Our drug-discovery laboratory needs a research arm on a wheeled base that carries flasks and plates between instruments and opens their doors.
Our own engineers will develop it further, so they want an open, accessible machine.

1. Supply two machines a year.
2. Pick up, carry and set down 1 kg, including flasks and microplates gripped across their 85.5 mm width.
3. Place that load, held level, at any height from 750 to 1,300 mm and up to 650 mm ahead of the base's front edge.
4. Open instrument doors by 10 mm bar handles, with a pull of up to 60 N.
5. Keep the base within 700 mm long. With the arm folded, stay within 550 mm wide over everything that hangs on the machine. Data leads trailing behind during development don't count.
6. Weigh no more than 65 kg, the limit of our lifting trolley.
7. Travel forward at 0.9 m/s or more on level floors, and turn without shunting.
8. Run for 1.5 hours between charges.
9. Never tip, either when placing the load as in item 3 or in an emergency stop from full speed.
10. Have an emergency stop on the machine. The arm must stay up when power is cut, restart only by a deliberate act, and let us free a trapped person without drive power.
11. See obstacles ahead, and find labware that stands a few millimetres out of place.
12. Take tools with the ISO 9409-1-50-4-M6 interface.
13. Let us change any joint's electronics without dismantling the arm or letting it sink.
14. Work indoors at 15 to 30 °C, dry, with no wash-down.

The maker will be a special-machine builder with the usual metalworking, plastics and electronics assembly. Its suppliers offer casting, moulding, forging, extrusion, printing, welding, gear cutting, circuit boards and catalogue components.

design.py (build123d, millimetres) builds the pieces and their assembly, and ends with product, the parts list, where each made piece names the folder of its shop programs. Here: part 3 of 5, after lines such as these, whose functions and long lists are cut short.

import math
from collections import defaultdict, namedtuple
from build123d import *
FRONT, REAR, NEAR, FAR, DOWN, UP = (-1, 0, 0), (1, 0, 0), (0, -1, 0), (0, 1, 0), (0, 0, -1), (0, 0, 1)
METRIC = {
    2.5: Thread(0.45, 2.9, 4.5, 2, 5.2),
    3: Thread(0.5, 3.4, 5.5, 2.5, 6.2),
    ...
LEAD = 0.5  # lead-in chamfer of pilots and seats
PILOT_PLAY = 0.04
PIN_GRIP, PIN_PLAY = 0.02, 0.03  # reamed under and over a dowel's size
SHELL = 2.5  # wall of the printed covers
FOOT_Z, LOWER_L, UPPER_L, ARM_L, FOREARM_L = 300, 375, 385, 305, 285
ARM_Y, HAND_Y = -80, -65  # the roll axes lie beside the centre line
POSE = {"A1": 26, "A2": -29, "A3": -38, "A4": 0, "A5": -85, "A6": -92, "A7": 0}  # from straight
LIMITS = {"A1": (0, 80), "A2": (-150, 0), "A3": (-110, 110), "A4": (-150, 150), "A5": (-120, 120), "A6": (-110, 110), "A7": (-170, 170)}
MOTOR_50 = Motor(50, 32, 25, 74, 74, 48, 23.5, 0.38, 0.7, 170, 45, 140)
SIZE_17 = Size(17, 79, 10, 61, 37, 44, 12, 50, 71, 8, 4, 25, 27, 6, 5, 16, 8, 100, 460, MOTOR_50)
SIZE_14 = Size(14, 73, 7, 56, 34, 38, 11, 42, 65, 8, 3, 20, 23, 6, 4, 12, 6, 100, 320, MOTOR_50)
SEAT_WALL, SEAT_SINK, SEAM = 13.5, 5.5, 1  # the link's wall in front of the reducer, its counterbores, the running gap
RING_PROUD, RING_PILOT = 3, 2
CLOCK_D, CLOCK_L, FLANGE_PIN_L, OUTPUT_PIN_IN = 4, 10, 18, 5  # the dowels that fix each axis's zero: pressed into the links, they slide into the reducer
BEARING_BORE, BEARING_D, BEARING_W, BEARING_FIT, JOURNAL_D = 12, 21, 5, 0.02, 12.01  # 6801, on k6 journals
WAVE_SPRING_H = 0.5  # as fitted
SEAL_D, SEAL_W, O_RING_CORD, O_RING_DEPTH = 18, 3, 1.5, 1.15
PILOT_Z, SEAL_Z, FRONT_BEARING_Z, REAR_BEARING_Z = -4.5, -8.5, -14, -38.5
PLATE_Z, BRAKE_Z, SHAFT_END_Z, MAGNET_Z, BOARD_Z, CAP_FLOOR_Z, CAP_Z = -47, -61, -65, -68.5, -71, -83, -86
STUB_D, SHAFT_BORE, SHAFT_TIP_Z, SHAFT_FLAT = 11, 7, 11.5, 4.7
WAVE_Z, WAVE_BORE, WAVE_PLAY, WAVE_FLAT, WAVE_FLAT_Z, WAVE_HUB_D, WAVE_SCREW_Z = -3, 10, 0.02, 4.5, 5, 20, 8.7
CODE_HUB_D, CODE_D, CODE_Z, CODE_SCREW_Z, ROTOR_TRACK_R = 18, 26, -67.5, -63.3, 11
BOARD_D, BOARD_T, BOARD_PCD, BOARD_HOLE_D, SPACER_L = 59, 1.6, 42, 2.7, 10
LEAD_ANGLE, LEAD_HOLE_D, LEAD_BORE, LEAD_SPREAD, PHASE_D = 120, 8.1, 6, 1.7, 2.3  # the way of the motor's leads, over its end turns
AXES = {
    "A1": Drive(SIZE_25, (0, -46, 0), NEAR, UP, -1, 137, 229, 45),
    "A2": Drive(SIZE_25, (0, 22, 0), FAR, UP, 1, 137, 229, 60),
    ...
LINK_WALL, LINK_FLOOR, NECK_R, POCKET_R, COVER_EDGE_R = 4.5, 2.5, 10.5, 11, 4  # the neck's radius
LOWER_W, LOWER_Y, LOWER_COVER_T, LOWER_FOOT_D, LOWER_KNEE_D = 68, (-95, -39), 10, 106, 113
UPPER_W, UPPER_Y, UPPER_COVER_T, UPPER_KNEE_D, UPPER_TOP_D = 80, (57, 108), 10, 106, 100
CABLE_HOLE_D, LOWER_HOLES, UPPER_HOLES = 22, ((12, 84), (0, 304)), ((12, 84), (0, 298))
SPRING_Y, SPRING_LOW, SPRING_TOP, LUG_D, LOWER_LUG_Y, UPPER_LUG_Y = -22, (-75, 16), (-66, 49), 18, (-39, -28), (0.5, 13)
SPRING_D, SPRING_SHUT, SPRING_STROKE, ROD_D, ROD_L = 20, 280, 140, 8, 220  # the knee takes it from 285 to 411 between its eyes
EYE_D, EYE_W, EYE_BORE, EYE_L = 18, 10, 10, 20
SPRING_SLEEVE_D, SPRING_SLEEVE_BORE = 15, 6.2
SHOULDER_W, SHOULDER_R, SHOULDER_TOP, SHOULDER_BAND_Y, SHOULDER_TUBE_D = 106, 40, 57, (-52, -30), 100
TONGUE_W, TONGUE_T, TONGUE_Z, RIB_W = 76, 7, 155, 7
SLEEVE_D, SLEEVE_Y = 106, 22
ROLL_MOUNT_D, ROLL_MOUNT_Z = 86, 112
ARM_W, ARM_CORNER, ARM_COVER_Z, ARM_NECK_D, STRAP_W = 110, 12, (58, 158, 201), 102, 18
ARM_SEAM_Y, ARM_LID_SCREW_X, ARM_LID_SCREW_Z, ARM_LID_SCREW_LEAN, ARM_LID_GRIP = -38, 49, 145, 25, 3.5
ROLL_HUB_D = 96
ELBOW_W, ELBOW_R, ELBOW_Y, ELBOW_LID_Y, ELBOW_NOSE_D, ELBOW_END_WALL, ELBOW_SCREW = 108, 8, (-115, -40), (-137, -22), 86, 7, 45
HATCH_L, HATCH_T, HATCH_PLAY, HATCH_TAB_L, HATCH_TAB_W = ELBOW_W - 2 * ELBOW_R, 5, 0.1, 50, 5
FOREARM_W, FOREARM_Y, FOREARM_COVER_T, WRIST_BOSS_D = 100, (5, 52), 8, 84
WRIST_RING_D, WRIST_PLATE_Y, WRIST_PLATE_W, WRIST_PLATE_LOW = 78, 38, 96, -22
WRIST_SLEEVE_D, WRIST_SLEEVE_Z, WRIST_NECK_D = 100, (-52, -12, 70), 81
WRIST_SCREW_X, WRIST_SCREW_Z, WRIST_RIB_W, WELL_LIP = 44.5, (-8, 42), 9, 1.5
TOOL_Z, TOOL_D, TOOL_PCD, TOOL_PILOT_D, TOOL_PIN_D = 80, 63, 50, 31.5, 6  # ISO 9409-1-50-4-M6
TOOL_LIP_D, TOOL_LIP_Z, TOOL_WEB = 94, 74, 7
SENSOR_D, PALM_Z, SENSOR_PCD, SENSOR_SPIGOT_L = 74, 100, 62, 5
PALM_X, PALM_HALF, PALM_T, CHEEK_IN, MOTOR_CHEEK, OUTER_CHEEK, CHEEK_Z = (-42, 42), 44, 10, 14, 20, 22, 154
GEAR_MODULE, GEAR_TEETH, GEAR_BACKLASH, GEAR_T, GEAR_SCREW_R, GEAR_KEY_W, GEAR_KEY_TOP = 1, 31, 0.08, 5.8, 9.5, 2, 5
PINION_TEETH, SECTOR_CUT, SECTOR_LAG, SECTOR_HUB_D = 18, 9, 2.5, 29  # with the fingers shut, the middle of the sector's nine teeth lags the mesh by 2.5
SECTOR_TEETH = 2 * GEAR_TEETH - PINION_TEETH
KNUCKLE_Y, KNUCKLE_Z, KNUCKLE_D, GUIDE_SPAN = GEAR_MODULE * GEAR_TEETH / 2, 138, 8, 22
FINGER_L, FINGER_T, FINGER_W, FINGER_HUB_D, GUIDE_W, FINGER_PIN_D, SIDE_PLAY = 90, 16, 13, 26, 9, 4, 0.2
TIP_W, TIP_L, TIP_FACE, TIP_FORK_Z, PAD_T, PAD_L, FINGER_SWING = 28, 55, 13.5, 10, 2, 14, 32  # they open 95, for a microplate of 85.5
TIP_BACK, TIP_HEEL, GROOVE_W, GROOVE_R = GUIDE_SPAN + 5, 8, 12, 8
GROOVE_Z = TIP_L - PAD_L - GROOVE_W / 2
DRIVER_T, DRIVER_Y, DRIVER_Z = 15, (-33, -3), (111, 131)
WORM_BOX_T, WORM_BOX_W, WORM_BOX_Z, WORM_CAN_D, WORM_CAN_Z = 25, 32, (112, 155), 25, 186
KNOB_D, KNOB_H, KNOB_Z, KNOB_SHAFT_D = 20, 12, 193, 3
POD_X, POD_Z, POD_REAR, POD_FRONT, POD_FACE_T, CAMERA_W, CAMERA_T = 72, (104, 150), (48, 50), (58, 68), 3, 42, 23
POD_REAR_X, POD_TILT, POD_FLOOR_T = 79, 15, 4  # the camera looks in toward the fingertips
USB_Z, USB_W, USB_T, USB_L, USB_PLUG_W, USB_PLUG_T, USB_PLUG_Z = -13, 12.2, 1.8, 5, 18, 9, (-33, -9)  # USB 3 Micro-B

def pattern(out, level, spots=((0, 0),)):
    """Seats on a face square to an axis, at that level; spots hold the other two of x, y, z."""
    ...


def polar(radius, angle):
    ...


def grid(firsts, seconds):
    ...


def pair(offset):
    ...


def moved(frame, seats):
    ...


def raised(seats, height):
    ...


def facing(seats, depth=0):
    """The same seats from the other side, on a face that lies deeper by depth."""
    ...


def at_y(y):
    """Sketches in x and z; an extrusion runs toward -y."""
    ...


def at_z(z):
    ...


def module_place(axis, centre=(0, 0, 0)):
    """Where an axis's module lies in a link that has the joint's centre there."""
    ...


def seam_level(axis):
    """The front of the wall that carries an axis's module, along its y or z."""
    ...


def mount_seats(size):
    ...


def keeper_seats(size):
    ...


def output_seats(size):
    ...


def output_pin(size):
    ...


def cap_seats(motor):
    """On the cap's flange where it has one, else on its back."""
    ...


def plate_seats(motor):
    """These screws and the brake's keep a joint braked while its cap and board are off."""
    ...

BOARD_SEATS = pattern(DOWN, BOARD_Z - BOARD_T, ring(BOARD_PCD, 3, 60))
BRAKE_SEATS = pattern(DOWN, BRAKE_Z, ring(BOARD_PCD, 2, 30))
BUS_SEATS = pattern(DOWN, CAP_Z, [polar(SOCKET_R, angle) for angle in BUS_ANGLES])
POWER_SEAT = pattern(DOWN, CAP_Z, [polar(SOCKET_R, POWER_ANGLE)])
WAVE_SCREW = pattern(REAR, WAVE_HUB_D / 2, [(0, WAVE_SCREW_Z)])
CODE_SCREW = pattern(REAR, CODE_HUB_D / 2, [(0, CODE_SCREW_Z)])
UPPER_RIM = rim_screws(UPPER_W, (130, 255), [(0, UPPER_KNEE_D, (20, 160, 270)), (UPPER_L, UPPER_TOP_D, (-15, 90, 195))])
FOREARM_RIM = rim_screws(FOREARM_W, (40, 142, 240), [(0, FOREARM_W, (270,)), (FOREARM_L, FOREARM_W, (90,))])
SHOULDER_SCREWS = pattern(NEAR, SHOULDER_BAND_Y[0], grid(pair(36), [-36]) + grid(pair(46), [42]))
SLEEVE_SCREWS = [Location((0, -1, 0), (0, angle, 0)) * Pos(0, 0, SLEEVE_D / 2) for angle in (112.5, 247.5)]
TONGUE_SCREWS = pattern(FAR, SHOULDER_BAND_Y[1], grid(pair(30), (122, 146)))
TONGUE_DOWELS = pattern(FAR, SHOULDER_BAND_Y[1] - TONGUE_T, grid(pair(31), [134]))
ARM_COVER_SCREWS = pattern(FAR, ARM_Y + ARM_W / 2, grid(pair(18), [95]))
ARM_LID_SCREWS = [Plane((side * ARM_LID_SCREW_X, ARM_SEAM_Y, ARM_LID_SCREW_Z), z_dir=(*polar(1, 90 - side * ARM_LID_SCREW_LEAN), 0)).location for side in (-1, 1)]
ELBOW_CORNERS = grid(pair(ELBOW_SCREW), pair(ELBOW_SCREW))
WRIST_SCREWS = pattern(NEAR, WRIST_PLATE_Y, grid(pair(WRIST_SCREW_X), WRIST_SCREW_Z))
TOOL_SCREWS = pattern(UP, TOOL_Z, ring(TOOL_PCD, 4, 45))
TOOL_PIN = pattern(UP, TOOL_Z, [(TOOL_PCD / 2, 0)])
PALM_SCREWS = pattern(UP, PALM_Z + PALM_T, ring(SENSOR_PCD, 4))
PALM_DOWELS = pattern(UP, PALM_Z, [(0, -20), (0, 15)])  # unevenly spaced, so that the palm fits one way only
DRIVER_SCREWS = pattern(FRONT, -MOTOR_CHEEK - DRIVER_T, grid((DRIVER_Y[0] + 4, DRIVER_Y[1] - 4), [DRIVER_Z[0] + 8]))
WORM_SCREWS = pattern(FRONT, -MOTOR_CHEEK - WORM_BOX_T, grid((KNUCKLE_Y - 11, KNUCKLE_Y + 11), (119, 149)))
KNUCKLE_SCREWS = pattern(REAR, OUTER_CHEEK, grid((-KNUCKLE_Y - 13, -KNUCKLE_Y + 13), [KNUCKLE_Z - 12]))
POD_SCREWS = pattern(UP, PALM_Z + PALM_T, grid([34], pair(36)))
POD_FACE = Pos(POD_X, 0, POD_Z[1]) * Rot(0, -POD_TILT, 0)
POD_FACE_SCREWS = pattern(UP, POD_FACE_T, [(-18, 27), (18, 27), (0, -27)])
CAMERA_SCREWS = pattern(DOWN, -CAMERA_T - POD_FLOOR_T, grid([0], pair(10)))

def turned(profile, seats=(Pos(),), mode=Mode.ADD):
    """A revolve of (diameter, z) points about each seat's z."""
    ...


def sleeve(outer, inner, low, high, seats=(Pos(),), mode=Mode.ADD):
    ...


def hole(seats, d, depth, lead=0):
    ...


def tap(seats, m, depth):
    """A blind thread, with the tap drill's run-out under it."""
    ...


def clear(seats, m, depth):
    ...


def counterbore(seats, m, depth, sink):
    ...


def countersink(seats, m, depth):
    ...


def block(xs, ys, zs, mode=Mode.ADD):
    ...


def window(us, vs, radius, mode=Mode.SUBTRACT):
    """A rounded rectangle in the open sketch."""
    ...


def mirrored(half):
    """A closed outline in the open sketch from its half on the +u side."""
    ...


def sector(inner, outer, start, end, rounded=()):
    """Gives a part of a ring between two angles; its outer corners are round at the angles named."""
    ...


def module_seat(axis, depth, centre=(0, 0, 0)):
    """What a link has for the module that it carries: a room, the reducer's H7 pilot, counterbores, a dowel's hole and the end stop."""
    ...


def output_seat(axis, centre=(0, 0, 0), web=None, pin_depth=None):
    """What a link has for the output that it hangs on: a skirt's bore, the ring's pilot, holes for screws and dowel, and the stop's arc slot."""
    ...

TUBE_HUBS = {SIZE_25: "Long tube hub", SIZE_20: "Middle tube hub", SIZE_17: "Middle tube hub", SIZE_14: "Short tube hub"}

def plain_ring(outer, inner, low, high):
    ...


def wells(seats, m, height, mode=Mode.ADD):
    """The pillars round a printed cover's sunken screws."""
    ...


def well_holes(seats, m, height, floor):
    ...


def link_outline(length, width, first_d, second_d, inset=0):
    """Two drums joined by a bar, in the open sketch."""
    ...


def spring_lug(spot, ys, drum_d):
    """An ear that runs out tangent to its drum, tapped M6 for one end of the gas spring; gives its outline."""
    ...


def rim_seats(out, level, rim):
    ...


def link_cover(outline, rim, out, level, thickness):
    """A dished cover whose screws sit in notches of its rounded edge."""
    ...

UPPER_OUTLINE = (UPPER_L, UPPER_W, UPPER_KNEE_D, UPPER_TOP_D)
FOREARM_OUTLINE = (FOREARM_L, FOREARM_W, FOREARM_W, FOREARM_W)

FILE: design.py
def make_upper_link():
    near, far = UPPER_Y
    with BuildPart() as link:
        with BuildSketch(at_y(far)) as outline:
            link_outline(*UPPER_OUTLINE)
        extrude(amount=far - near)
        drums = (("A2", 0, UPPER_KNEE_D), ("A3", UPPER_L, UPPER_TOP_D))
        for axis, z, d in drums:
            sleeve(d, 0, 0, near - seam_level(axis) - SEAM, pattern(NEAR, near, [(0, z)]))
        ear = spring_lug(SPRING_TOP, UPPER_LUG_Y, UPPER_KNEE_D)
        with BuildPart():  # a web where the ear lies under the link
            extrude(ear, near - UPPER_LUG_Y[1], dir=FAR)
            extrude(outline.sketch, far, dir=NEAR, mode=Mode.INTERSECT)
        with BuildSketch(at_y(far)):
            link_outline(*UPPER_OUTLINE, LINK_WALL)
        extrude(amount=far - near - LINK_FLOOR, mode=Mode.SUBTRACT)
        for axis, z, d in drums:
            hole(pattern(FAR, far, [(0, z)]), d - 2 * LINK_WALL, far - AXES[axis].face[1] - AXES[axis].size.web)
            output_seat(axis, (0, 0, z))
        hole(pattern(NEAR, near, UPPER_HOLES[1:]), CABLE_HOLE_D, LINK_FLOOR)
        tap(rim_seats(FAR, far, UPPER_RIM), 2.5, 6.5)
    return link.part


def make_upper_link_cover():
    with BuildPart() as cover:
        link_cover(UPPER_OUTLINE, UPPER_RIM, FAR, UPPER_Y[1], UPPER_COVER_T)
        hole(pattern(FAR, UPPER_Y[1] + UPPER_COVER_T, UPPER_HOLES[:1]), CABLE_HOLE_D, LINK_FLOOR)
    return cover.part


def make_forearm():
    near, far = FOREARM_Y
    skirt, shroud = seam_level("A5") + SEAM, ELBOW_LID_Y[1] + SEAM
    with BuildPart() as link:
        with BuildSketch(at_y(far)):
            link_outline(*FOREARM_OUTLINE)
        extrude(amount=far - near)
        with BuildSketch(at_y(far)) as channel:
            link_outline(*FOREARM_OUTLINE, LINK_WALL)
        extrude(amount=far - seam_level("A6") - SEAT_WALL, mode=Mode.SUBTRACT)
        with BuildSketch(at_y(far)):  # the floor is thinner, but for the seat of A6
            add(channel.sketch_local)
            window(pair(FOREARM_W / 2 - LINK_WALL), (-FOREARM_W, FOREARM_L - WRIST_BOSS_D / 2 - 2), POCKET_R, Mode.INTERSECT)
        extrude(amount=far - near - LINK_FLOOR, mode=Mode.SUBTRACT)
        turned([(0, near + SIZE_17.web), (SIZE_17.ring_d + 5, near + SIZE_17.web), (SIZE_17.ring_d + 5, near), (FOREARM_W - 4, near), (FOREARM_W - 4, shroud), (ELBOW_NOSE_D + 4, shroud),
                (ELBOW_NOSE_D + 4, skirt), (0, skirt)], pattern(FAR, 0))
        output_seat("A5")
        sleeve(WRIST_BOSS_D, 0, seam_level("A6"), seam_level("A6") + SEAT_WALL, pattern(FAR, 0, [(0, FOREARM_L)]))
        module_seat("A6", 0, (0, 0, FOREARM_L))
        tap(rim_seats(FAR, far, FOREARM_RIM), 2.5, 6.5)
    return link.part


def make_forearm_cover():
    with BuildPart() as cover:
        link_cover(FOREARM_OUTLINE, FOREARM_RIM, FAR, FOREARM_Y[1], FOREARM_COVER_T)
        hole(pattern(FAR, FOREARM_Y[1] + FOREARM_COVER_T, [(0, FOREARM_L)]), MOTOR_50.body_d + 1.5, LINK_FLOOR)
    return cover.part


# ---------------------------------------------------------------- gas spring
LOWER_STANDOFF, UPPER_STANDOFF = SPRING_Y - EYE_W / 2 - LOWER_LUG_Y[1], UPPER_LUG_Y[0] - SPRING_Y - EYE_W / 2


def spring_sleeve(standoff):
    """Clamped to a lug by a screw; the spring's eye turns on its journal."""
    journal, top = EYE_BORE - 0.05, standoff + EYE_W + 0.1
    with BuildPart() as post:
        turned([(SPRING_SLEEVE_BORE, 0), (SPRING_SLEEVE_D, 0), (SPRING_SLEEVE_D, standoff - 0.1), (journal, standoff - 0.1), (journal, top - 0.3), (journal - 0.6, top), (SPRING_SLEEVE_BORE, top)])
    return post.part


def make_lower_spring_sleeve():
    return spring_sleeve(LOWER_STANDOFF)


def make_upper_spring_sleeve():
    return spring_sleeve(UPPER_STANDOFF)


def spring_eye():
    eye = pattern(FAR, -EYE_W / 2)
    turned([(0, 0), (EYE_D - 3, 0), (EYE_D, 1.5), (EYE_D, EYE_W - 1.5), (EYE_D - 3, EYE_W), (0, EYE_W)], eye)
    hole(facing(eye), EYE_BORE, EYE_W)


def make_gas_spring_tube():
    top = SPRING_SHUT - EYE_L
    with BuildPart() as tube:
        turned([(0, 6), (9, 6), (13, 14), (13, EYE_L), (SPRING_D - 4, EYE_L), (SPRING_D, EYE_L + 3), (SPRING_D, top - 1), (SPRING_D - 2, top), (ROD_D + 0.1, top), (ROD_D + 0.1, 30), (0, 30)])
        spring_eye()
    return tube.part


def make_gas_spring_rod():
    with BuildPart() as rod:
        sleeve(ROD_D, 0, -ROD_L, 8 - EYE_L)
    return rod.part


def make_gas_spring_eye():
    with BuildPart() as eye:
        turned([(0, -6), (9, -6), (14, -12), (14, -EYE_L), (ROD_D, -EYE_L), (ROD_D, 8 - EYE_L), (0, 8 - EYE_L)])
        spring_eye()
    return eye.part


def make_washer():
    return plain_ring(12, 6.4, 0, 1.6)


# ---------------------------------------------------------------- shoulder and upper arm
def make_shoulder_plate():
    """Carries A3 in its ring, and the roll mount on its ribbed tongue."""
    near, far = SHOULDER_BAND_Y
    with BuildPart() as plate:
        with BuildSketch(at_y(far)) as outline:
            with Locations((0, -SHOULDER_W / 2)):
                Rectangle(SHOULDER_W, SHOULDER_TOP + SHOULDER_W / 2, align=(Align.CENTER, Align.MIN))
            fillet(outline.vertices().group_by(Axis.Y)[0], SHOULDER_R)
            Rectangle(TONGUE_W, TONGUE_Z, align=(Align.CENTER, Align.MIN))
            fillet([v for v in outline.vertices() if abs(v.Y - SHOULDER_TOP) < 1e-3 and abs(v.X) < TONGUE_W / 2 + 1], 3.5)
        extrude(amount=far - near)
        block(pair(TONGUE_W), (near, far - TONGUE_T), (ROLL_MOUNT_Z - 0.5, TONGUE_Z), Mode.SUBTRACT)
        with BuildSketch(at_y(far - TONGUE_T)):
            window(pair(TONGUE_W / 2 - RIB_W), (SHOULDER_TOP, TONGUE_Z), NECK_R, Mode.ADD)
        extrude(amount=far - TONGUE_T - near, mode=Mode.SUBTRACT)
        sleeve(SHOULDER_TUBE_D, 0, far, seam_level("A3"), pattern(FAR, 0))
        module_seat("A3", seam_level("A3") - SEAT_WALL - near)
        countersink(TONGUE_SCREWS, 5, TONGUE_T)
        hole(facing(TONGUE_DOWELS), 4 + PIN_PLAY, TONGUE_T)
        hole(raised(ARM_COVER_SCREWS, far - ARM_Y - ARM_W / 2), 3, TONGUE_T)
        tap(SHOULDER_SCREWS, 3, 8)
        tap(raised(SLEEVE_SCREWS, (SHOULDER_TUBE_D - SLEEVE_D) / 2), 3, 6)
    return plate.part


# The cover's sections: y, width, lowest and highest z, radius of the lower and of the upper corners.
SHOULDER_ROWS = [(-122, 106, -53, 57, 40, 4), (-140, 102, -53, 53, 40, 9), (-154, 88, -48, 36, 36, 18), (-163, 62, -38, 14, 26, 20)]


def shoulder_skin(inset, mode=Mode.ADD):
    """Straight from the band, then a dome that slopes up toward the arm."""
    sections = []
    for y, width, low, top, low_corner, top_corner in SHOULDER_ROWS:
        with BuildSketch(at_y(y + inset * bool(sections))) as section:
            with Locations((0, low + inset)):
                Rectangle(width - 2 * inset, top - low - 2 * inset, align=(Align.CENTER, Align.MIN))
            fillet(section.vertices().group_by(Axis.Y)[0], low_corner - inset)
            fillet(section.vertices().group_by(Axis.Y)[-1], top_corner - inset)
        sections.append(section.sketch.face())
    extrude(sections[0], SHOULDER_BAND_Y[0] - SHOULDER_ROWS[0][0], dir=FAR, mode=mode)
    loft(sections, mode=mode)

def make_shoulder_cover():
    depth = SHOULDER_BAND_Y[0] - SHOULDER_ROWS[-1][0]
    with BuildPart() as cover:
        shoulder_skin(0)
        with BuildPart(mode=Mode.SUBTRACT):
            shoulder_skin(SHELL)
            wells(SHOULDER_SCREWS, 3, depth, Mode.SUBTRACT)
        well_holes(SHOULDER_SCREWS, 3, depth, 4)
        block(pair(36), (ARM_Y - 48, SHOULDER_BAND_Y[0]), (SHOULDER_TOP - 6, SHOULDER_TOP + 1), Mode.SUBTRACT)  # open to the arm
        with BuildSketch(at_y(-120)):  # the cables' mouth
            window(pair(17), (14, SHOULDER_TOP + 20), 16.5, Mode.ADD)
        extrude(amount=50, mode=Mode.SUBTRACT)
    return cover.part


def make_shoulder_sleeve():
    """Covers the seam of A3."""
    seam = seam_level("A3") - 1
    with BuildPart() as cover:
        turned([(SHOULDER_TUBE_D + 0.2, SHOULDER_BAND_Y[1]), (SLEEVE_D, SHOULDER_BAND_Y[1]), (SLEEVE_D, SLEEVE_Y - 0.5), (SLEEVE_D - 1, SLEEVE_Y), (UPPER_TOP_D + 2, SLEEVE_Y),
                (UPPER_TOP_D + 2, seam), (SHOULDER_TUBE_D + 0.2, seam)], pattern(FAR, 0))
        clear(SLEEVE_SCREWS, 3, 4)
    return cover.part


ROLL_FLAT_Y = SHOULDER_BAND_Y[1] - TONGUE_T - ARM_Y


def make_roll_mount():
    """A tube round A4, with a flat that is screwed and pinned to the shoulder's tongue"""
    onto_axis = Pos(0, -ARM_Y, 0)
    with BuildPart() as mount:
        sleeve(ROLL_MOUNT_D, 0, ROLL_MOUNT_Z, seam_level("A4"))
        with BuildSketch(at_z(ROLL_MOUNT_Z)):
            mirrored([(ROLL_MOUNT_D / 2, 0), (ROLL_MOUNT_D / 2, ROLL_FLAT_Y - 8), (ROLL_MOUNT_D / 2 - 8, ROLL_FLAT_Y)])
        extrude(amount=TONGUE_Z - ROLL_MOUNT_Z)
        module_seat("A4", seam_level("A4") - SEAT_WALL - ROLL_MOUNT_Z)
        tap(moved(onto_axis, raised(TONGUE_SCREWS, -TONGUE_T)), 5, 10.5)
        hole(moved(onto_axis, TONGUE_DOWELS), 4 - PIN_GRIP, 8)
    return mount.part


def arm_section(width):
    """The upper arm's square with cut corners, in the open sketch."""
    with BuildSketch() as section:
        Rectangle(width, width)
        chamfer(section.vertices(), ARM_CORNER - (ARM_W - width) * 0.3)
    add(section.sketch)


def arm_skin(inset, mode=Mode.ADD):
    """Square for the length of the roll module, then drawn in to a round neck."""
    low, knee, top = ARM_COVER_Z
    with BuildSketch(at_z(low)) as square:
        arm_section(ARM_W - 2 * inset)
    with BuildPart() as skin:
        extrude(square.sketch, top - low, dir=UP)
        widest = ARM_W * 1.32 - 2 * inset
        turned([(0, low), (widest, low), (widest, knee), (ARM_W - 2 * inset + 6, top - 12), (ARM_NECK_D - 2 * inset, top), (0, top)], mode=Mode.INTERSECT)
    add(skin.part, mode=mode)


def arm_shell(ys):
    """The part of the arm's shell that lies between two levels of y, with the bosses of the lid's slanted screws."""
    with BuildPart() as shell:
        arm_skin(0)
        with BuildPart(mode=Mode.SUBTRACT):
            arm_skin(SHELL)
            sleeve(10, 0, -8, 24, ARM_LID_SCREWS, Mode.SUBTRACT)
        block(pair(ARM_W), ys, (0, ARM_L), Mode.INTERSECT)
    add(shell.part)


def make_arm_cover():
    onto_axis, tongue = Pos(0, -ARM_Y, 0), SHOULDER_BAND_Y[1] - ARM_Y
    with BuildPart() as cover:
        arm_shell((ARM_SEAM_Y, ARM_W))
        block(pair(26), (tongue, ARM_W / 2 - 1), (85, 105))
        clear(moved(onto_axis, ARM_COVER_SCREWS), 3, ARM_W / 2 - tongue)
        counterbore(raised(ARM_LID_SCREWS, 40), 3, 42, 40 - ARM_LID_GRIP)
    return cover.part


def make_arm_lid():
    with BuildPart() as lid:
        arm_shell((-ARM_W, ARM_SEAM_Y))
        hole(raised(ARM_LID_SCREWS, 2), 2.3, 8.5)
    return lid.part


def make_cable_strap():
    with BuildPart() as strap:
        with BuildSketch(at_z(ARM_COVER_Z[0])):
            arm_section(ARM_W + 4)
        extrude(amount=STRAP_W)
        with BuildSketch(at_z(ARM_COVER_Z[0])):
            arm_section(ARM_W)
        extrude(amount=STRAP_W, mode=Mode.SUBTRACT)
    return strap.part


HUB_TOP, HUB_SPIGOT_D = ARM_L - ELBOW_W / 2, 16


def make_roll_hub():
    """Lies between the output of A4 and the elbow block, on the same six screws."""
    face = AXES["A4"].face[2]
    with BuildPart() as hub:
        sleeve(ROLL_HUB_D, 0, seam_level("A4") + SEAM, HUB_TOP)
        sleeve(ROLL_HUB_D - 6, SIZE_17.ring_d, face + 3, HUB_TOP, mode=Mode.SUBTRACT)  # lightened
        turned([(0, HUB_TOP), (HUB_SPIGOT_D, HUB_TOP), (HUB_SPIGOT_D, HUB_TOP + 3 - LEAD), (HUB_SPIGOT_D - 2 * LEAD, HUB_TOP + 3), (0, HUB_TOP + 3)])
        output_seat("A4", web=HUB_TOP - face)
    return hub.part


# ---------------------------------------------------------------- elbow, about the axis of A5
ROLL_FACE = module_place("A4", (0, ARM_Y, HUB_TOP - ARM_L - AXES["A4"].face[2]))  # the output's pattern, on the hub's top


def make_elbow_block():
    near, far = ELBOW_Y
    half = ELBOW_W / 2
    roll = pattern(DOWN, -half, [(0, ARM_Y)])
    with BuildPart() as box:
        with BuildSketch(at_y(far)):
            RectangleRounded(ELBOW_W, ELBOW_W, ELBOW_R)
        extrude(amount=far - near)
        sleeve(ELBOW_NOSE_D, 0, far, seam_level("A5"), pattern(FAR, 0))
        with BuildSketch(at_y(far - 5)):
            RectangleRounded(ELBOW_W - 7, ELBOW_W - 2 * ELBOW_END_WALL, 22)
        extrude(amount=far - 5 - near, mode=Mode.SUBTRACT)
        module_seat("A5", seam_level("A5") - SEAT_WALL - near)
        hole(roll, HUB_SPIGOT_D + PILOT_PLAY, ELBOW_END_WALL, LEAD)
        clear(moved(ROLL_FACE, facing(output_seats(SIZE_17))), 5, ELBOW_END_WALL)
        hole(moved(ROLL_FACE, facing(output_pin(SIZE_17))), CLOCK_D + PIN_PLAY, ELBOW_END_WALL, LEAD)
        block(pair(HATCH_L / 2), ELBOW_Y, (half - HATCH_T, half), Mode.SUBTRACT)
        hole(pattern(UP, half, [(0, ARM_Y)]), 38, ELBOW_END_WALL)  # the driver's way to those screws, under the hatch
        tap(pattern(NEAR, near, ELBOW_CORNERS) + pattern(FAR, far, ELBOW_CORNERS), 3, 8)
    return box.part


def make_elbow_hatch():
    """The block's whole end face, from corner to corner; the white lids hold it down by its two tabs."""
    near, far, low = ELBOW_Y[0] + HATCH_PLAY, ELBOW_Y[1] - HATCH_PLAY, ELBOW_W / 2 - HATCH_T
    with BuildPart() as hatch:
        with BuildSketch(at_z(low)) as outline:
            with Locations((0, (near + far) / 2)):
                Rectangle(HATCH_L - 2 * HATCH_PLAY, far - near)
                RectangleRounded(HATCH_TAB_L, far - near + 2 * HATCH_TAB_W, 1)
            fillet([v for v in outline.vertices() if abs(abs(v.X) - HATCH_TAB_L / 2) < 1e-3 and near - 1e-3 < v.Y < far + 1e-3], 3.5)
        extrude(amount=HATCH_T - SHELL)
        block(pair(HATCH_L / 2 - HATCH_PLAY), (near, far), (low, ELBOW_W / 2))
    return hatch.part


def elbow_shell(out, level, outer):
    """A printed lid on one end of the elbow block, with four sunken corner screws."""
    depth, seats = abs(outer - level), pattern(out, level, ELBOW_CORNERS)
    with BuildSketch(at_y(level)) as whole:
        RectangleRounded(ELBOW_W, ELBOW_W, ELBOW_R)
    lid = extrude(whole.sketch, depth, dir=out)
    fillet(lid.faces().sort_by(Axis((0, 0, 0), out))[-1].edges(), 3)
    with BuildSketch(at_y(level)) as room:
        RectangleRounded(ELBOW_W - 2 * SHELL, ELBOW_W - 2 * SHELL, ELBOW_R - SHELL)
        with Locations(*grid(pair(ELBOW_W / 2 - 2), pair(ELBOW_W / 2 - 2))):
            RectangleRounded(24, 24, 5, mode=Mode.SUBTRACT)
    extrude(room.sketch, depth - SHELL, dir=out, mode=Mode.SUBTRACT)
    well_holes(seats, 3, depth, 14)


def make_elbow_lid():
    with BuildPart() as lid:
        elbow_shell(NEAR, ELBOW_Y[0], ELBOW_LID_Y[0])
        with BuildSketch(at_y(ELBOW_LID_Y[0] + SHELL)):
            window((-14, 38), (-47, 8), 7, Mode.ADD)
        extrude(amount=SHELL, mode=Mode.SUBTRACT)
    return lid.part


def make_elbow_frame():
    with BuildPart() as frame:
        elbow_shell(FAR, ELBOW_Y[1], ELBOW_LID_Y[1])
        hole(pattern(FAR, ELBOW_LID_Y[1]), ELBOW_NOSE_D + 1, SHELL)
    return frame.part


# ---------------------------------------------------------------- wrist and hand, about the axis of A7
def make_wrist_bracket():
    """A plate on the output of A6, and square to it the ring that carries A7."""
    centre, top = (0, -HAND_Y, 0), seam_level("A7")
    face, skirt = AXES["A6"].face[1] - HAND_Y, seam_level("A6") - SEAM - HAND_Y
    with BuildPart() as bracket:
        with BuildSketch(at_y(face + RING_PILOT)) as plate:
            Circle(WRIST_RING_D / 2)
            with Locations((0, WRIST_PLATE_LOW)):
                Rectangle(WRIST_PLATE_W, top - WRIST_PLATE_LOW, align=(Align.CENTER, Align.MIN))
            fillet([v for v in plate.vertices() if abs(v.Y - WRIST_PLATE_LOW) < 1e-3], 6)
        extrude(amount=face + RING_PILOT - WRIST_PLATE_Y)
        sleeve(WRIST_RING_D, 0, face, skirt, pattern(FAR, 0))
        with BuildSketch(at_z(top)):
            Circle(WRIST_RING_D / 2)
            Rectangle(WRIST_RING_D, WRIST_PLATE_Y, align=(Align.CENTER, Align.MIN))
        extrude(amount=-SEAT_WALL)
        module_seat("A7", 0)
        output_seat("A6", centre, pin_depth=face - WRIST_PLATE_Y)
        hole(moved(module_place("A6", centre), raised(output_seats(SIZE_14), face - WRIST_PLATE_Y)), METRIC[4].sink_d, face - WRIST_PLATE_Y - SIZE_14.web)
        hole(WRIST_SCREWS, 2.5, face + RING_PILOT - WRIST_PLATE_Y)
    return bracket.part


def wrist_skin(inset, mode=Mode.ADD):
    """A bottle: a narrow neck round the cap of A7 that swells to the full sleeve."""
    rear, swell, front = WRIST_SLEEVE_Z
    neck, full = WRIST_NECK_D / 2 - inset, WRIST_SLEEVE_D / 2 - inset
    with BuildSketch(Plane.XZ) as section:
        with BuildLine():
            Polyline((full, swell), (full, front), (0, front), (0, rear), (neck, rear))
            Spline((neck, rear), (full, swell), tangents=((0.12, 1), (0, 1)))
        make_face()
    revolve(section.sketch, Axis.Z, mode=mode)


def make_wrist_sleeve():
    """Each screw's well runs in a rib; its mouth is open to the side until the skin over it makes a blunt lip."""
    depth, well_d = WRIST_PLATE_Y - 6, METRIC[2.5].sink_d
    lip_y = -math.sqrt((WRIST_SLEEVE_D / 2) ** 2 - (WRIST_SCREW_X + well_d / 2 + WELL_LIP) ** 2)
    with BuildPart() as cover:
        wrist_skin(0)
        with BuildSketch(at_z(WRIST_PLATE_LOW + 6)):  # straight flanks down to the bracket
            Rectangle(WRIST_SLEEVE_D - 0.4, WRIST_PLATE_Y, align=(Align.CENTER, Align.MIN))
        extrude(amount=seam_level("A7") - WRIST_PLATE_LOW - 6)
        wrist_skin(SHELL, Mode.SUBTRACT)
        block(pair(WRIST_RING_D / 2 + 1), (0, WRIST_SLEEVE_D), (WRIST_PLATE_LOW + 6, WRIST_SLEEVE_Z[2]), Mode.SUBTRACT)
        block(pair(WRIST_SLEEVE_D), (WRIST_PLATE_Y, WRIST_SLEEVE_D), (-WRIST_RING_D / 2 - 1, WRIST_SLEEVE_Z[2]), Mode.SUBTRACT)
        for side in (-1, 1):
            block((side * (WRIST_RING_D / 2 + 1), side * (WRIST_SLEEVE_D / 2 - 1)), (depth - 8, WRIST_PLATE_Y), (WRIST_PLATE_LOW + 6, seam_level("A7")))
        with BuildSketch(*[at_z(z) for z in WRIST_SCREW_Z]):  # the ribs
            Circle(WRIST_SLEEVE_D / 2 - 1)
            Rectangle(WRIST_RING_D + 2, WRIST_SLEEVE_D, mode=Mode.SUBTRACT)
        extrude(amount=WRIST_RIB_W / 2, both=True)
        counterbore(raised(WRIST_SCREWS, 2 * WRIST_PLATE_Y), 2.5, 2 * WRIST_PLATE_Y, 2 * WRIST_PLATE_Y - 10)
        with BuildSketch(at_y(lip_y)):
            with Locations(*grid(pair(WRIST_SCREW_X + well_d / 2), WRIST_SCREW_Z)):
                SlotCenterToCenter(well_d, well_d)
        extrude(amount=WRIST_SLEEVE_D / 2, mode=Mode.SUBTRACT)
    return cover.part


def make_tool_flange():
    """ISO 9409-1-50-4-M6: the recess is free for 7 above the screws' heads. Its lip closes the wrist's sleeve."""
    low, lip, floor, register = seam_level("A7") + SEAM, WRIST_SLEEVE_Z[2] + SEAM, AXES["A7"].face[2] + TOOL_WEB, TOOL_D - 0.02
    with BuildPart() as disc:
        turned([(0, low), (WRIST_RING_D - 4, low), (WRIST_RING_D - 4, lip), (TOOL_LIP_D, lip), (TOOL_LIP_D, TOOL_LIP_Z - 1), (TOOL_LIP_D - 2, TOOL_LIP_Z), (register, TOOL_LIP_Z),
                (register, TOOL_Z - LEAD), (register - 2 * LEAD, TOOL_Z), (0, TOOL_Z)])
        output_seat("A7", web=TOOL_WEB, pin_depth=CLOCK_L - OUTPUT_PIN_IN + 0.6)
        hole(pattern(UP, TOOL_Z), TOOL_PILOT_D + 0.02, TOOL_Z - floor, LEAD)
        tap(TOOL_SCREWS, 6, 10)
        hole(TOOL_PIN, TOOL_PIN_D - PIN_GRIP, 8)
    return disc.part


SENSOR_GRIP = 8


def make_force_sensor():
    spigot, end = TOOL_PILOT_D - 0.02, TOOL_Z - SENSOR_SPIGOT_L
    with BuildPart() as sensor:
        turned([(0, end), (spigot - 2 * LEAD, end), (spigot, end + LEAD), (spigot, TOOL_Z), (SENSOR_D - 4, TOOL_Z), (SENSOR_D - 4, TOOL_Z + 2), (SENSOR_D + 4, TOOL_Z + 2), (SENSOR_D + 4, TOOL_Z + 11),
                (SENSOR_D - 3, TOOL_Z + 11), (SENSOR_D - 3, TOOL_Z + 13), (SENSOR_D + 2, TOOL_Z + 13), (SENSOR_D + 2, PALM_Z), (0, PALM_Z)])
        counterbore(raised(TOOL_SCREWS, PALM_Z - TOOL_Z), 6, PALM_Z - TOOL_Z, PALM_Z - TOOL_Z - SENSOR_GRIP)
        hole(facing(TOOL_PIN), TOOL_PIN_D + PIN_PLAY, 8)
        hole(raised(PALM_SCREWS, -PALM_T), 4, 9)
        hole(PALM_DOWELS[:1], CLOCK_D + PIN_PLAY, CLOCK_L / 2 + 1)
        with BuildSketch(Plane(PALM_DOWELS[1])):  # the second dowel finds a slot, which only clocks the palm
            SlotCenterToCenter(1, CLOCK_D + PIN_PLAY, rotation=90)
        extrude(amount=-CLOCK_L / 2 - 1, mode=Mode.SUBTRACT)
    return sensor.part


BUSH_D, BUSH_L = 10, 6
KNUCKLES, GUIDE_PIVOTS = grid(pair(KNUCKLE_Y), [KNUCKLE_Z]), grid(pair(KNUCKLE_Y + GUIDE_SPAN), [KNUCKLE_Z])


def make_palm():
    """A base on the force sensor, and two cheeks between which the fingers swing."""
    top = PALM_Z + PALM_T
    with BuildPart() as palm:
        with BuildSketch(at_z(PALM_Z)) as base:
            Rectangle(PALM_X[1] - PALM_X[0], 2 * PALM_HALF)
            chamfer(base.vertices().group_by(Axis.X)[0], 14)
            chamfer(base.vertices().group_by(Axis.X)[-1], 4)
        extrude(amount=PALM_T)
        for xs in ((-MOTOR_CHEEK, -CHEEK_IN), (CHEEK_IN, OUTER_CHEEK)):
            block(xs, pair(PALM_HALF), (top, CHEEK_Z))
        chamfer(palm.edges().filter_by(Axis.X).group_by(Axis.Z)[-1], 8)
        counterbore(PALM_SCREWS, 4, PALM_T, 4.5)
        hole(pattern(REAR, OUTER_CHEEK, KNUCKLES), BUSH_D - PIN_GRIP, OUTER_CHEEK - CHEEK_IN)
        hole(pattern(REAR, -CHEEK_IN, KNUCKLES[:1]), BUSH_D - PIN_GRIP, MOTOR_CHEEK - CHEEK_IN)
        hole(pattern(FRONT, -MOTOR_CHEEK, KNUCKLES[1:]), 11, MOTOR_CHEEK - CHEEK_IN)
        hole(pattern(REAR, OUTER_CHEEK, GUIDE_PIVOTS), FINGER_PIN_D - PIN_GRIP, OUTER_CHEEK + MOTOR_CHEEK)
        hole(facing(PALM_DOWELS), CLOCK_D - PIN_GRIP, PALM_T)
        hole(raised(WORM_SCREWS, -WORM_BOX_T) + raised(DRIVER_SCREWS, -DRIVER_T), 3, MOTOR_CHEEK - CHEEK_IN)
        hole(KNUCKLE_SCREWS, 3, OUTER_CHEEK - CHEEK_IN)
        hole(POD_SCREWS, 3, PALM_T)
    return palm.part


GEAR_SCREWS, SECTOR_SCREWS = pattern(DOWN, 0, grid([0], pair(GEAR_SCREW_R))), pattern(DOWN, 0, grid(pair(GEAR_SCREW_R), [0]))
# About a knuckle: the gears that pair the fingers lie on one side of the links, pinion and sector on the motor's side.
GEAR_PLACE = Plane((FINGER_T / 2 + GEAR_T, 0, 0), x_dir=FAR, z_dir=FRONT).location
MOTOR_SIDE = Plane((-FINGER_T / 2 - GEAR_T, 0, 0), x_dir=FAR, z_dir=REAR).location
PINION_PLACE, SECTOR_PLACE = MOTOR_SIDE * Pos(0, 0, -SIDE_PLAY / 2), MOTOR_SIDE * Rot(0, 0, -SECTOR_LAG * 360 / SECTOR_TEETH)


def spur_outline(teeth):
    """An involute spur gear of 20 degrees in the open sketch, with a tooth on +x."""
    pitch_r, pitch = GEAR_MODULE * teeth / 2, 360 / teeth
    base_r, tip_r, root_r = pitch_r * math.cos(math.radians(20)), pitch_r + GEAR_MODULE, pitch_r - 1.25 * GEAR_MODULE

    def half_tooth(radius):
        pressure = math.acos(min(base_r / radius, 1))
        involute = math.tan(math.radians(20)) - math.radians(20) - math.tan(pressure) + pressure
        return math.degrees((math.pi * GEAR_MODULE / 2 - GEAR_BACKLASH) / (2 * pitch_r) + involute)

    with BuildSketch() as outline:
        with BuildLine():
            for k in range(teeth):
                up, down = ([polar(r, k * pitch + side * half_tooth(r)) for r in (root_r, pitch_r, tip_r)] for side in (-1, 1))
                ThreePointArc(*up)
                Line(up[-1], down[-1])
                ThreePointArc(*down[::-1])
                Line(down[0], polar(root_r, (k + 1) * pitch - half_tooth(root_r)))
        make_face()
    add(outline.sketch)


def make_finger_gear():
    with BuildPart() as gear:
        with BuildSketch():
            spur_outline(GEAR_TEETH)
        extrude(amount=GEAR_T)
        hole(pattern(DOWN, 0), KNUCKLE_D + PIN_PLAY, GEAR_T)
        countersink(GEAR_SCREWS, 3, GEAR_T)
    return gear.part


def make_finger_pinion():
    """Bore and keyway for a shaft of 8 with a DIN 6885 key"""
    with BuildPart() as pinion:
        with BuildSketch():
            spur_outline(PINION_TEETH)
        extrude(amount=GEAR_T)
        hole(pattern(DOWN, 0), KNUCKLE_D + PIN_PLAY, GEAR_T)
        block((0, GEAR_KEY_TOP), pair(GEAR_KEY_W / 2), (0, GEAR_T), Mode.SUBTRACT)
    return pinion.part


def sector_blank(bore):
    """A hub, and a fan that ends in the middle of a tooth gap on each side."""
    tip_r, half = GEAR_MODULE * (SECTOR_TEETH / 2 + 1), SECTOR_CUT * 180 / SECTOR_TEETH
    with BuildPart() as blank:
        with BuildSketch() as outline:
            Circle(SECTOR_HUB_D / 2)
            add(sector(KNUCKLE_D, tip_r, -half, half))
            fillet([outline.vertices().sort_by_distance(polar(SECTOR_HUB_D / 2, angle))[0] for angle in pair(half)], 3.5)
        extrude(amount=GEAR_T)
        hole(pattern(DOWN, 0), bore, GEAR_T)
        countersink(SECTOR_SCREWS, 3, GEAR_T)
    return blank.part


def make_finger_sector():
    """As much of a wheel as the fingers' swing needs, so that it clears the guide link"""
    with BuildPart() as wheel:
        add(sector_blank(KNUCKLE_D + PIN_PLAY))
        with BuildSketch():
            spur_outline(SECTOR_TEETH)
        extrude(amount=GEAR_T, mode=Mode.INTERSECT)
    return wheel.part


def make_finger_link():
    with BuildPart() as link:
        with BuildSketch(Plane.YZ.offset(-FINGER_T / 2)) as outline:
            Circle(FINGER_HUB_D / 2)
            with Locations((0, FINGER_L / 2)):
                SlotCenterToCenter(FINGER_L, FINGER_W, rotation=90)
            fillet([v for v in outline.vertices() if 0 < v.Y < FINGER_HUB_D], 6)
        extrude(amount=FINGER_T)
        hole(pattern(REAR, FINGER_T / 2), BUSH_D - PIN_GRIP, FINGER_T)
        hole(pattern(REAR, FINGER_T / 2, [(0, FINGER_L)]), FINGER_PIN_D + PIN_PLAY, FINGER_T)
        with BuildSketch(Plane.YZ.offset(-FINGER_T / 2)):
            with Locations((0, FINGER_L * 0.55)):
                SlotOverall(FINGER_L / 2, 7, rotation=90)
        extrude(amount=FINGER_T, mode=Mode.SUBTRACT)
        tap(raised(moved(GEAR_PLACE, GEAR_SCREWS) + moved(SECTOR_PLACE, SECTOR_SCREWS), -GEAR_T), 3, 7.5)
    return link.part


def make_guide_link():
    """Keeps a fingertip parallel to the other one."""
    half = CHEEK_IN - SIDE_PLAY
    with BuildPart() as link:
        with BuildSketch(Plane.YZ):
            with Locations((0, FINGER_L / 2)):
                SlotCenterToCenter(FINGER_L, GUIDE_W, rotation=90)
        extrude(amount=FINGER_T / 2, both=True)
        sleeve(GUIDE_W, 0, -half, half, pattern(REAR, 0))
        hole(pattern(REAR, half, grid([0], (0, FINGER_L))), FINGER_PIN_D + PIN_PLAY, 2 * half)
    return link.part


def make_fingertip():
    """A fork on both links, about the finger link's pin; two pads lie on its -y face, and two threads under one take special jaws."""
    throat = (4, TIP_FORK_Z + 14)
    with BuildPart() as tip:
        with BuildSketch(Plane.YZ) as outline:
            Polygon((-TIP_FACE, 4 - TIP_HEEL), (4 - TIP_FACE, -TIP_HEEL), (TIP_BACK - 3, -TIP_HEEL), (TIP_BACK, 3 - TIP_HEEL), (TIP_BACK, TIP_FORK_Z + 2), throat, (-3, TIP_L), (-TIP_FACE, TIP_L), align=None)
            fillet(outline.vertices().sort_by_distance(throat)[0], 8)
            with Locations((-TIP_FACE - math.sqrt(GROOVE_R**2 - GROOVE_W**2 / 4), GROOVE_Z)):  # holds a door's bar by its form
                Circle(GROOVE_R, mode=Mode.SUBTRACT)
        extrude(amount=TIP_W / 2, both=True)
        block(pair(FINGER_T / 2 + 0.1), (-TIP_FACE, TIP_BACK), (-TIP_HEEL, TIP_FORK_Z), Mode.SUBTRACT)
        hole(pattern(REAR, TIP_W / 2, grid((0, GUIDE_SPAN), [0])), FINGER_PIN_D - PIN_GRIP, TIP_W)
        hole(pattern(NEAR, -TIP_FACE, grid(pair(TIP_W / 4), [TIP_L - PAD_L / 2])), 3, TIP_FACE)
    return tip.part


def make_finger_pad():
    with BuildPart() as pad:
        with BuildSketch():
            RectangleRounded(TIP_W, PAD_L, 3)
        extrude(amount=PAD_T)
    return pad.part


WORM_X = -MOTOR_CHEEK - WORM_BOX_T / 2


def make_finger_gearmotor():
    with BuildPart() as case:
        block((-MOTOR_CHEEK - WORM_BOX_T, -MOTOR_CHEEK), (KNUCKLE_Y - WORM_BOX_W / 2, KNUCKLE_Y + WORM_BOX_W / 2), WORM_BOX_Z)
        sleeve(WORM_CAN_D, 0, WORM_BOX_Z[1], WORM_CAN_Z, pattern(UP, 0, [(WORM_X, KNUCKLE_Y)]))
        hole(pattern(UP, WORM_CAN_Z, [(WORM_X, KNUCKLE_Y)]), KNOB_SHAFT_D + 0.1, 6)
        hole(pattern(REAR, -MOTOR_CHEEK, KNUCKLES[1:]), KNUCKLE_D + 0.1, 15.1)
        clear(WORM_SCREWS, 3, WORM_BOX_T)
    return case.part


def make_finger_shaft():
    root, end = -MOTOR_CHEEK - 15, OUTER_CHEEK - 1
    with BuildPart() as shaft:
        turned([(0, root), (KNUCKLE_D, root), (KNUCKLE_D, end - LEAD), (KNUCKLE_D - 2 * LEAD, end), (0, end)], pattern(REAR, 0))
        block((-CHEEK_IN + 0.3, -FINGER_T / 2 - 0.3), (3, GEAR_KEY_TOP - 0.2), pair(GEAR_KEY_W / 2 - 0.02))
    return shaft.part


def make_motor_cover():
    """A white cup, bonded onto the finger motor."""
    outer, top = WORM_CAN_D + 9, WORM_CAN_Z + 6
    with BuildPart() as cup:
        sleeve(outer, 0, WORM_BOX_Z[1], top)
        fillet(cup.edges().group_by(Axis.Z)[-1], 4)
        hole(pattern(DOWN, WORM_BOX_Z[1]), WORM_CAN_D + 0.3, top - SHELL - WORM_BOX_Z[1], LEAD)
        hole(pattern(UP, top), KNOB_SHAFT_D + 2, SHELL)
    return cup.part


def make_finger_motor_shaft():
    """The rear end of the motor's own shaft, which turns the worm."""
    return plain_ring(KNOB_SHAFT_D, 0, WORM_CAN_Z - 5.9, KNOB_Z + KNOB_H - 2.5)


def make_finger_knob():
    """Opens the jaws by hand when the power is off."""
    with BuildPart() as knob:
        sleeve(KNOB_D, 0, KNOB_Z, KNOB_Z + KNOB_H)
        with BuildSketch(at_z(KNOB_Z)):
            with PolarLocations(KNOB_D / 2 + 1, 8):
                Circle(2)
        extrude(amount=KNOB_H, mode=Mode.SUBTRACT)
        hole(pattern(DOWN, KNOB_Z), KNOB_SHAFT_D + PIN_PLAY, KNOB_H - 2)
    return knob.part


def make_finger_driver():
    with BuildPart() as box:
        with BuildSketch(Plane.YZ.offset(-MOTOR_CHEEK)):
            window(DRIVER_Y, DRIVER_Z, 2, Mode.ADD)
        extrude(amount=-DRIVER_T)
        clear(DRIVER_SCREWS, 3, DRIVER_T)
    return box.part


def make_finger_bush():
    return plain_ring(BUSH_D, KNUCKLE_D + 0.04, 0, BUSH_L)


def make_finger_magnet():
    return plain_ring(6, 0, 0, 1.5)


KNUCKLE_SENSOR_L, KNUCKLE_EAR_T = 18, 4


def make_finger_encoder():
    with BuildPart() as sensor:
        with BuildSketch(Plane.YZ.offset(OUTER_CHEEK)):
            window((-KNUCKLE_Y - 17, -KNUCKLE_Y + 17), (KNUCKLE_Z - 16, KNUCKLE_Z), 3.5, Mode.ADD)
        extrude(amount=KNUCKLE_EAR_T)
        turned([(0, 0), (26, 0), (26, 11), (24, 11), (24, 13), (26, 13), (26, KNUCKLE_SENSOR_L), (0, KNUCKLE_SENSOR_L)], pattern(REAR, OUTER_CHEEK, KNUCKLES[:1]))
        clear(raised(KNUCKLE_SCREWS, KNUCKLE_EAR_T), 3, KNUCKLE_EAR_T)
    return sensor.part


POD_FOOT_T = 6


def make_camera_pod():
    """A flared shell round the camera, on a foot that is screwed to the palm."""
    foot, rear, face = PALM_Z + PALM_T, Plane((POD_REAR_X, 0, POD_Z[0])), Plane(POD_FACE)
    with BuildPart() as pod:
        for plane, (depth, width) in ((rear, POD_REAR), (face, POD_FRONT)):
            with BuildSketch(plane):
                RectangleRounded(depth, width, 9)
        loft()
        with BuildSketch(at_z(foot)):
            Polygon((28, -41), (42, -41), (POD_X - 14, -18), (POD_X - 14, 18), (42, 41), (28, 41), align=None)
        extrude(amount=POD_FOOT_T)
        with BuildSketch(face):
            RectangleRounded(CAMERA_W + 1, CAMERA_W + 1, 5)
        extrude(amount=-CAMERA_T, mode=Mode.SUBTRACT)
        for plane in (rear, face.offset(-CAMERA_T - POD_FLOOR_T)):  # open behind, for the screws
            with BuildSketch(plane):
                RectangleRounded(POD_REAR[0] - 8, POD_REAR[1] - 12, 5)
        loft(mode=Mode.SUBTRACT)
        with BuildSketch(face.offset(USB_PLUG_Z[1] + 2)):  # a slot in the far side, for the plug and its lead
            window(pair(USB_PLUG_W / 2 + 1), (CAMERA_W / 2 - 0.5, POD_FRONT[1]), 1, Mode.ADD)
        extrude(amount=POD_Z[0] - POD_Z[1], mode=Mode.SUBTRACT)
        clear(moved(POD_FACE, CAMERA_SCREWS), 3, POD_FLOOR_T)
        clear(raised(POD_SCREWS, POD_FOOT_T), 3, POD_FOOT_T)
        hole(moved(POD_FACE, raised(POD_FACE_SCREWS, -POD_FACE_T)), 2.3, 9)
    return pod.part


def make_pod_face():
    with BuildPart() as face:
        with BuildSketch():
            RectangleRounded(*POD_FRONT, 9)
            RectangleRounded(20, 32, 2, mode=Mode.SUBTRACT)
        extrude(amount=POD_FACE_T)
        clear(POD_FACE_SCREWS, 3, POD_FACE_T)
    return face.part


def usb_tongue(grow, mode):
    block(pair(USB_W / 2 + grow), (CAMERA_W / 2 - USB_L, CAMERA_W / 2), [USB_Z + z for z in pair(USB_T / 2 + grow)], mode)


def make_stereo_camera():
    with BuildPart() as camera:
        with BuildSketch(at_z(-CAMERA_T)):
            RectangleRounded(CAMERA_W, CAMERA_W, 5)
        extrude(amount=CAMERA_T - 0.5)
        hole(pattern(UP, -0.5, grid([0], pair(9))), 8, 1)
        hole(raised(CAMERA_SCREWS, -POD_FLOOR_T), 3, 8)
        usb_tongue(0, Mode.SUBTRACT)
    return camera.part


def make_camera_plug():
    with BuildPart() as plug:
        with BuildSketch(at_y(CAMERA_W / 2 + USB_PLUG_T)):
            window(pair(USB_PLUG_W / 2), USB_PLUG_Z, 2, Mode.ADD)
        extrude(amount=USB_PLUG_T)
        usb_tongue(0.01, Mode.ADD)
    return plug.part


def make_grommet():
    lip = CABLE_HOLE_D + 2
    with BuildPart() as grommet:
        turned([(15, 1.5), (lip - 2, 1.5), (lip, 0), (CABLE_HOLE_D, 0), (CABLE_HOLE_D, -LINK_FLOOR), (lip, -LINK_FLOOR), (lip - 2, -LINK_FLOOR - 1.5), (15, -LINK_FLOOR - 1.5)])
    return grommet.part


def make_tie_mount():
    with BuildPart() as mount:
        block(pair(9.5), pair(9.5), (0, 1.2))
        block(pair(4), pair(4), (1.2, 4))
        block(pair(2), pair(4), (1.2, 2.8), Mode.SUBTRACT)
    return mount.part


FRAMES = {"base": Pos(), "lower link": Pos(0, 0, FOOT_Z) * Rot(0, POSE["A1"], 0)}
FRAMES["upper link"] = FRAMES["lower link"] * Pos(0, 0, LOWER_L) * Rot(0, POSE["A2"], 0)
FRAMES["shoulder"] = FRAMES["upper link"] * Pos(0, 0, UPPER_L) * Rot(0, POSE["A3"], 0)
FRAMES["elbow"] = FRAMES["shoulder"] * Pos(0, ARM_Y, 0) * Rot(0, 0, POSE["A4"]) * Pos(0, -ARM_Y, ARM_L)
FRAMES["forearm"] = FRAMES["elbow"] * Rot(0, POSE["A5"], 0)
FRAMES["wrist"] = FRAMES["forearm"] * Pos(0, HAND_Y, FOREARM_L) * Rot(0, POSE["A6"], 0)
FRAMES["hand"] = FRAMES["wrist"] * Rot(0, 0, POSE["A7"])
LINKS = list(FRAMES)

# The link that carries each module, the joint's centre in that link, and the link on the module's output.
CARRIERS = {
    "A1": ("base", (0, 0, FOOT_Z), "lower link"),
    "A2": ("lower link", (0, 0, LOWER_L), "upper link"),
    "A3": ("shoulder", (0, 0, 0), "upper link"),
    "A4": ("shoulder", (0, ARM_Y, 0), "elbow"),
    "A5": ("elbow", (0, 0, 0), "forearm"),
    "A6": ("forearm", (0, 0, FOREARM_L), "wrist"),
    "A7": ("wrist", (0, 0, 0), "hand"),
}
MODULES = {axis: FRAMES[link] * module_place(axis, centre) for axis, (link, centre, _) in CARRIERS.items()}
SIDES = {"near": -1, "far": 1}
TIE_MOUNTS = {"forearm": pattern(NEAR, FOREARM_Y[0], [(-38, 105), (38, 214)]), "upper link": pattern(FRONT, -UPPER_W / 2, [(96, 171)])}
GROMMETS = {
    "lower link": pattern(FAR, LOWER_Y[1], LOWER_HOLES[:1]) + pattern(NEAR, LOWER_Y[0] - LOWER_COVER_T, LOWER_HOLES[1:]),
    "upper link": pattern(FAR, UPPER_Y[1] + UPPER_COVER_T, UPPER_HOLES[:1]) + pattern(NEAR, UPPER_Y[0], UPPER_HOLES[1:]),
}
HANGING = {"Battery coupling": Pos(-106, -228, 110) * Rot(-8, -10, 0), "Charging plug": Pos(160, -236, 70) * Rot(0, -12, 0)}

PLACES, BODIES = defaultdict(list), defaultdict(list)
JOINS, JOINTS, COUPLES, LOOPS, DRIVES, WHEELS = [], [], [], [], [], []


def point(frame, local=(0, 0, 0)):
    return [round(v, 4) for v in (frame * Pos(local)).position]


def heading(frame, local=UP):
    return [round(v, 6) for v in (frame * Pos(local)).position - frame.position]


def copies(name, piece):
    return [place * piece for place in PLACES[name]]

def join(kind, first, *others):
    JOINS.extend([first, other, kind] for other in others)


def hinge(name, on, moves, frame, axis=UP, **more):
    JOINTS.append({"name": name, "type": "hinge", "on": on, "moves": moves, "at": point(frame), "axis": heading(frame, axis), **more})


class Bench:
    """A run of assembly steps; places and ways are given in the frame of the body that is worked on."""

    def __init__(self, body, frame=None, steps=None):
        self.body, self.frame, self.steps = body, frame or FRAMES[body], [] if steps is None else steps

    def on(self, body, frame=None):
        return Bench(body, frame, self.steps)

    def aside(self):
        return Bench(self.body, self.frame)

    def copy(self, name, place=Pos()):
        PLACES[name].append(self.frame * place)
        BODIES[self.body].append(f"{name}-{len(PLACES[name])}")
        return BODIES[self.body][-1]

    def step(self, names, way, travel=400):
        """way: where they come from, or a list of moves from their place outward."""
        moves = {"path": [heading(self.frame, move) for move in way]} if isinstance(way, list) else {"from": heading(self.frame, way), "travel": travel}
        self.steps.append({"put": list(names), **moves})
        return names

    def put(self, name, way=UP, place=Pos(), travel=400):
        return self.step([self.copy(name, place)], way, travel)[0]

    def seat(self, name, seats, travel=40):
        """Copies that each come down their own seat's z."""
        names, ways = [self.copy(name, seat) for seat in seats], defaultdict(list)
        for copy, seat in zip(names, seats):
            ways[tuple(heading(seat))].append(copy)
        for way, together in ways.items():
            self.step(together, way, travel)
        return names

    def screw(self, m, length, seats, kind="Cap screw"):
        return self.seat(f"{kind} M{m}x{length}", seats, length + 10)

    def bring(self, name, group, way, travel=400):
        self.steps.append({"group": name, "steps": group.steps})
        self.step([f"@{name}"], way, travel)


# ---------------------------------------------------------------- order of assembly: a joint module
CLOCK_PIN, FLANGE_PIN = f"Dowel {CLOCK_D}x{CLOCK_L}", f"Dowel {CLOCK_D}x{FLANGE_PIN_L}"


def output_frame(axis):
    return MODULES[axis] * Rot(0, 0, AXES[axis].hand * POSE[axis])


def build_reducer(axis, fixed):
    """The reducer without its wave generator gets the hub and the tube through its open cup; returns its bench and the cup."""
    size, output = AXES[axis].size, fixed.on(CARRIERS[axis][2], output_frame(axis))
    outer, inner, cup = fixed.copy(f"Roller outer ring {size.number}"), output.copy(f"Roller inner ring {size.number}"), output.copy(f"Flexspline {size.number}")
    fixed.step([fixed.copy(f"Circular spline {size.number}"), outer, inner, cup], UP)
    hub = output.put(TUBE_HUBS[size], DOWN)
    join("press", inner, hub)
    join("glue", output.put("Output tube", DOWN), hub, output.put("Output magnet", DOWN))
    return fixed, cup


def build_module(axis):
    """Builds an axis's module on a bench of its own, and lists its joints and its drive."""
    drive, (carrier, _, driven) = AXES[axis], CARRIERS[axis]
    size, motor, frame = drive.size, drive.size.motor, MODULES[axis]
    fixed = Bench(carrier, frame)
    fast, output = fixed.on(f"{axis} rotor", frame), fixed.on(driven, output_frame(axis))

    spindle = fast.aside()
    shaft = spindle.put(f"Rotor shaft {motor.d}")
    magnets = spindle.put(f"Rotor {motor.d}", DOWN)
    bush = spindle.put("Tube bush", DOWN)
    bearings = [(fast.copy("Bearing inner ring", Pos(0, 0, z)), fixed.copy("Bearing outer ring", Pos(0, 0, z))) for z in (FRONT_BEARING_Z, REAR_BEARING_Z - BEARING_W)]
    for rings, way in zip(bearings, (UP, DOWN)):
        spindle.step(rings, way)
    housing = fixed.put(f"Motor housing {size.number}")
    winding = fixed.put(f"Stator {motor.d}", DOWN)
    fixed.bring(f"{axis} spindle", spindle, DOWN)
    seal = fixed.put("Lip seal", UP, Pos(0, 0, SEAL_Z))
    end = fixed.aside()
    plate = end.put(f"Bearing plate {motor.collar_d}")  # the rear bearing floats in it, so the motor can be opened
    join("press", plate, end.put("Wave spring", UP, Pos(0, 0, REAR_BEARING_Z - BEARING_W - WAVE_SPRING_H)))
    join("glue", plate, end.put("Lead bush", DOWN, Pos(*polar(motor.lead_r, LEAD_ANGLE))))
    fixed.bring(f"{axis} plate", end, DOWN)
    fixed.screw(2.5, 8, raised(plate_seats(motor), -2.8))

    wave = fast.put(f"Wave generator {size.number}")
    fast.screw(4, 5, raised(WAVE_SCREW, WAVE_FLAT + 5 - WAVE_HUB_D / 2), "Set screw")
    fixed.put(f"O-ring {size.number}", UP, Pos(0, 0, O_RING_DEPTH / 2))
    reducer, cup = build_reducer(axis, fixed.aside())
    fixed.bring(f"{axis} reducer", reducer, UP)
    fixed.screw(3, 12 if size.flange_t > 8 else 10, raised(keeper_seats(size), -3.3))

    fixed.step([fixed.copy(f"Brake {motor.brake_d}"), fast.copy(f"Brake disc {motor.brake_d}")], DOWN)
    fixed.screw(2.5, 20, BRAKE_SEATS)
    fast.put("Code wheel", DOWN)
    fast.screw(2.5, 4, raised(CODE_SCREW, SHAFT_FLAT + 4 - CODE_HUB_D / 2), "Set screw")
    fixed.seat("Board spacer", raised(BOARD_SEATS, -BOARD_T - SPACER_L))
    fixed.put("Drive board", DOWN, Pos(0, 0, BOARD_Z) * Rot(180, 0, 0))
    fixed.screw(2.5, 30, BOARD_SEATS)
    cap = fixed.aside()  # the sockets go in first; their tails are plugged into the board while the cap is held beside it
    cap.put(f"Joint cap {motor.body_d}")
    cap.seat("Bus socket", BUS_SEATS)
    cap.seat("Power socket", POWER_SEAT)
    fixed.bring(f"{axis} cap", cap, DOWN)
    fixed.screw(2.5, 16 if motor.collar_d > motor.body_d else 50, cap_seats(motor))
    join("glue", shaft, magnets)
    join("press", shaft, bearings[0][0], bearings[1][0], bush)
    join("press", housing, seal)
    join("glue", housing, winding, bearings[0][1])

    inner, outer = sorted((carrier, driven), key=LINKS.index)
    sense = drive.hand if carrier == inner else -drive.hand
    hinge(axis, inner, outer, frame, (0, 0, sense), range=[limit - POSE[axis] for limit in LIMITS[axis]])
    hinge(f"{axis} rotor", carrier, f"{axis} rotor", frame)
    COUPLES.append({"follows": f"{axis} rotor", "drive": axis, "ratio": -drive.hand * size.ratio, "between": [wave, cup], "unit": True})
    DRIVES.append({"joint": axis, "by": [winding, magnets], "rated": drive.rated, "peak": drive.peak, "speed": drive.speed, "brake": True})
    return fixed


def mount_module(bench, axis):
    """The module slides into its link from behind, onto the link's dowel, and is screwed from the front; then come the plugs."""
    size, bench = AXES[axis].size, bench.on(CARRIERS[axis][0], MODULES[axis])
    bench.bring(f"{axis} module", build_module(axis), DOWN)
    bench.screw(size.mount_m, size.mount_l, raised(mount_seats(size), -SEAT_SINK))
    bench.seat("Bus plug", BUS_SEATS)
    bench.seat("Power plug", POWER_SEAT)
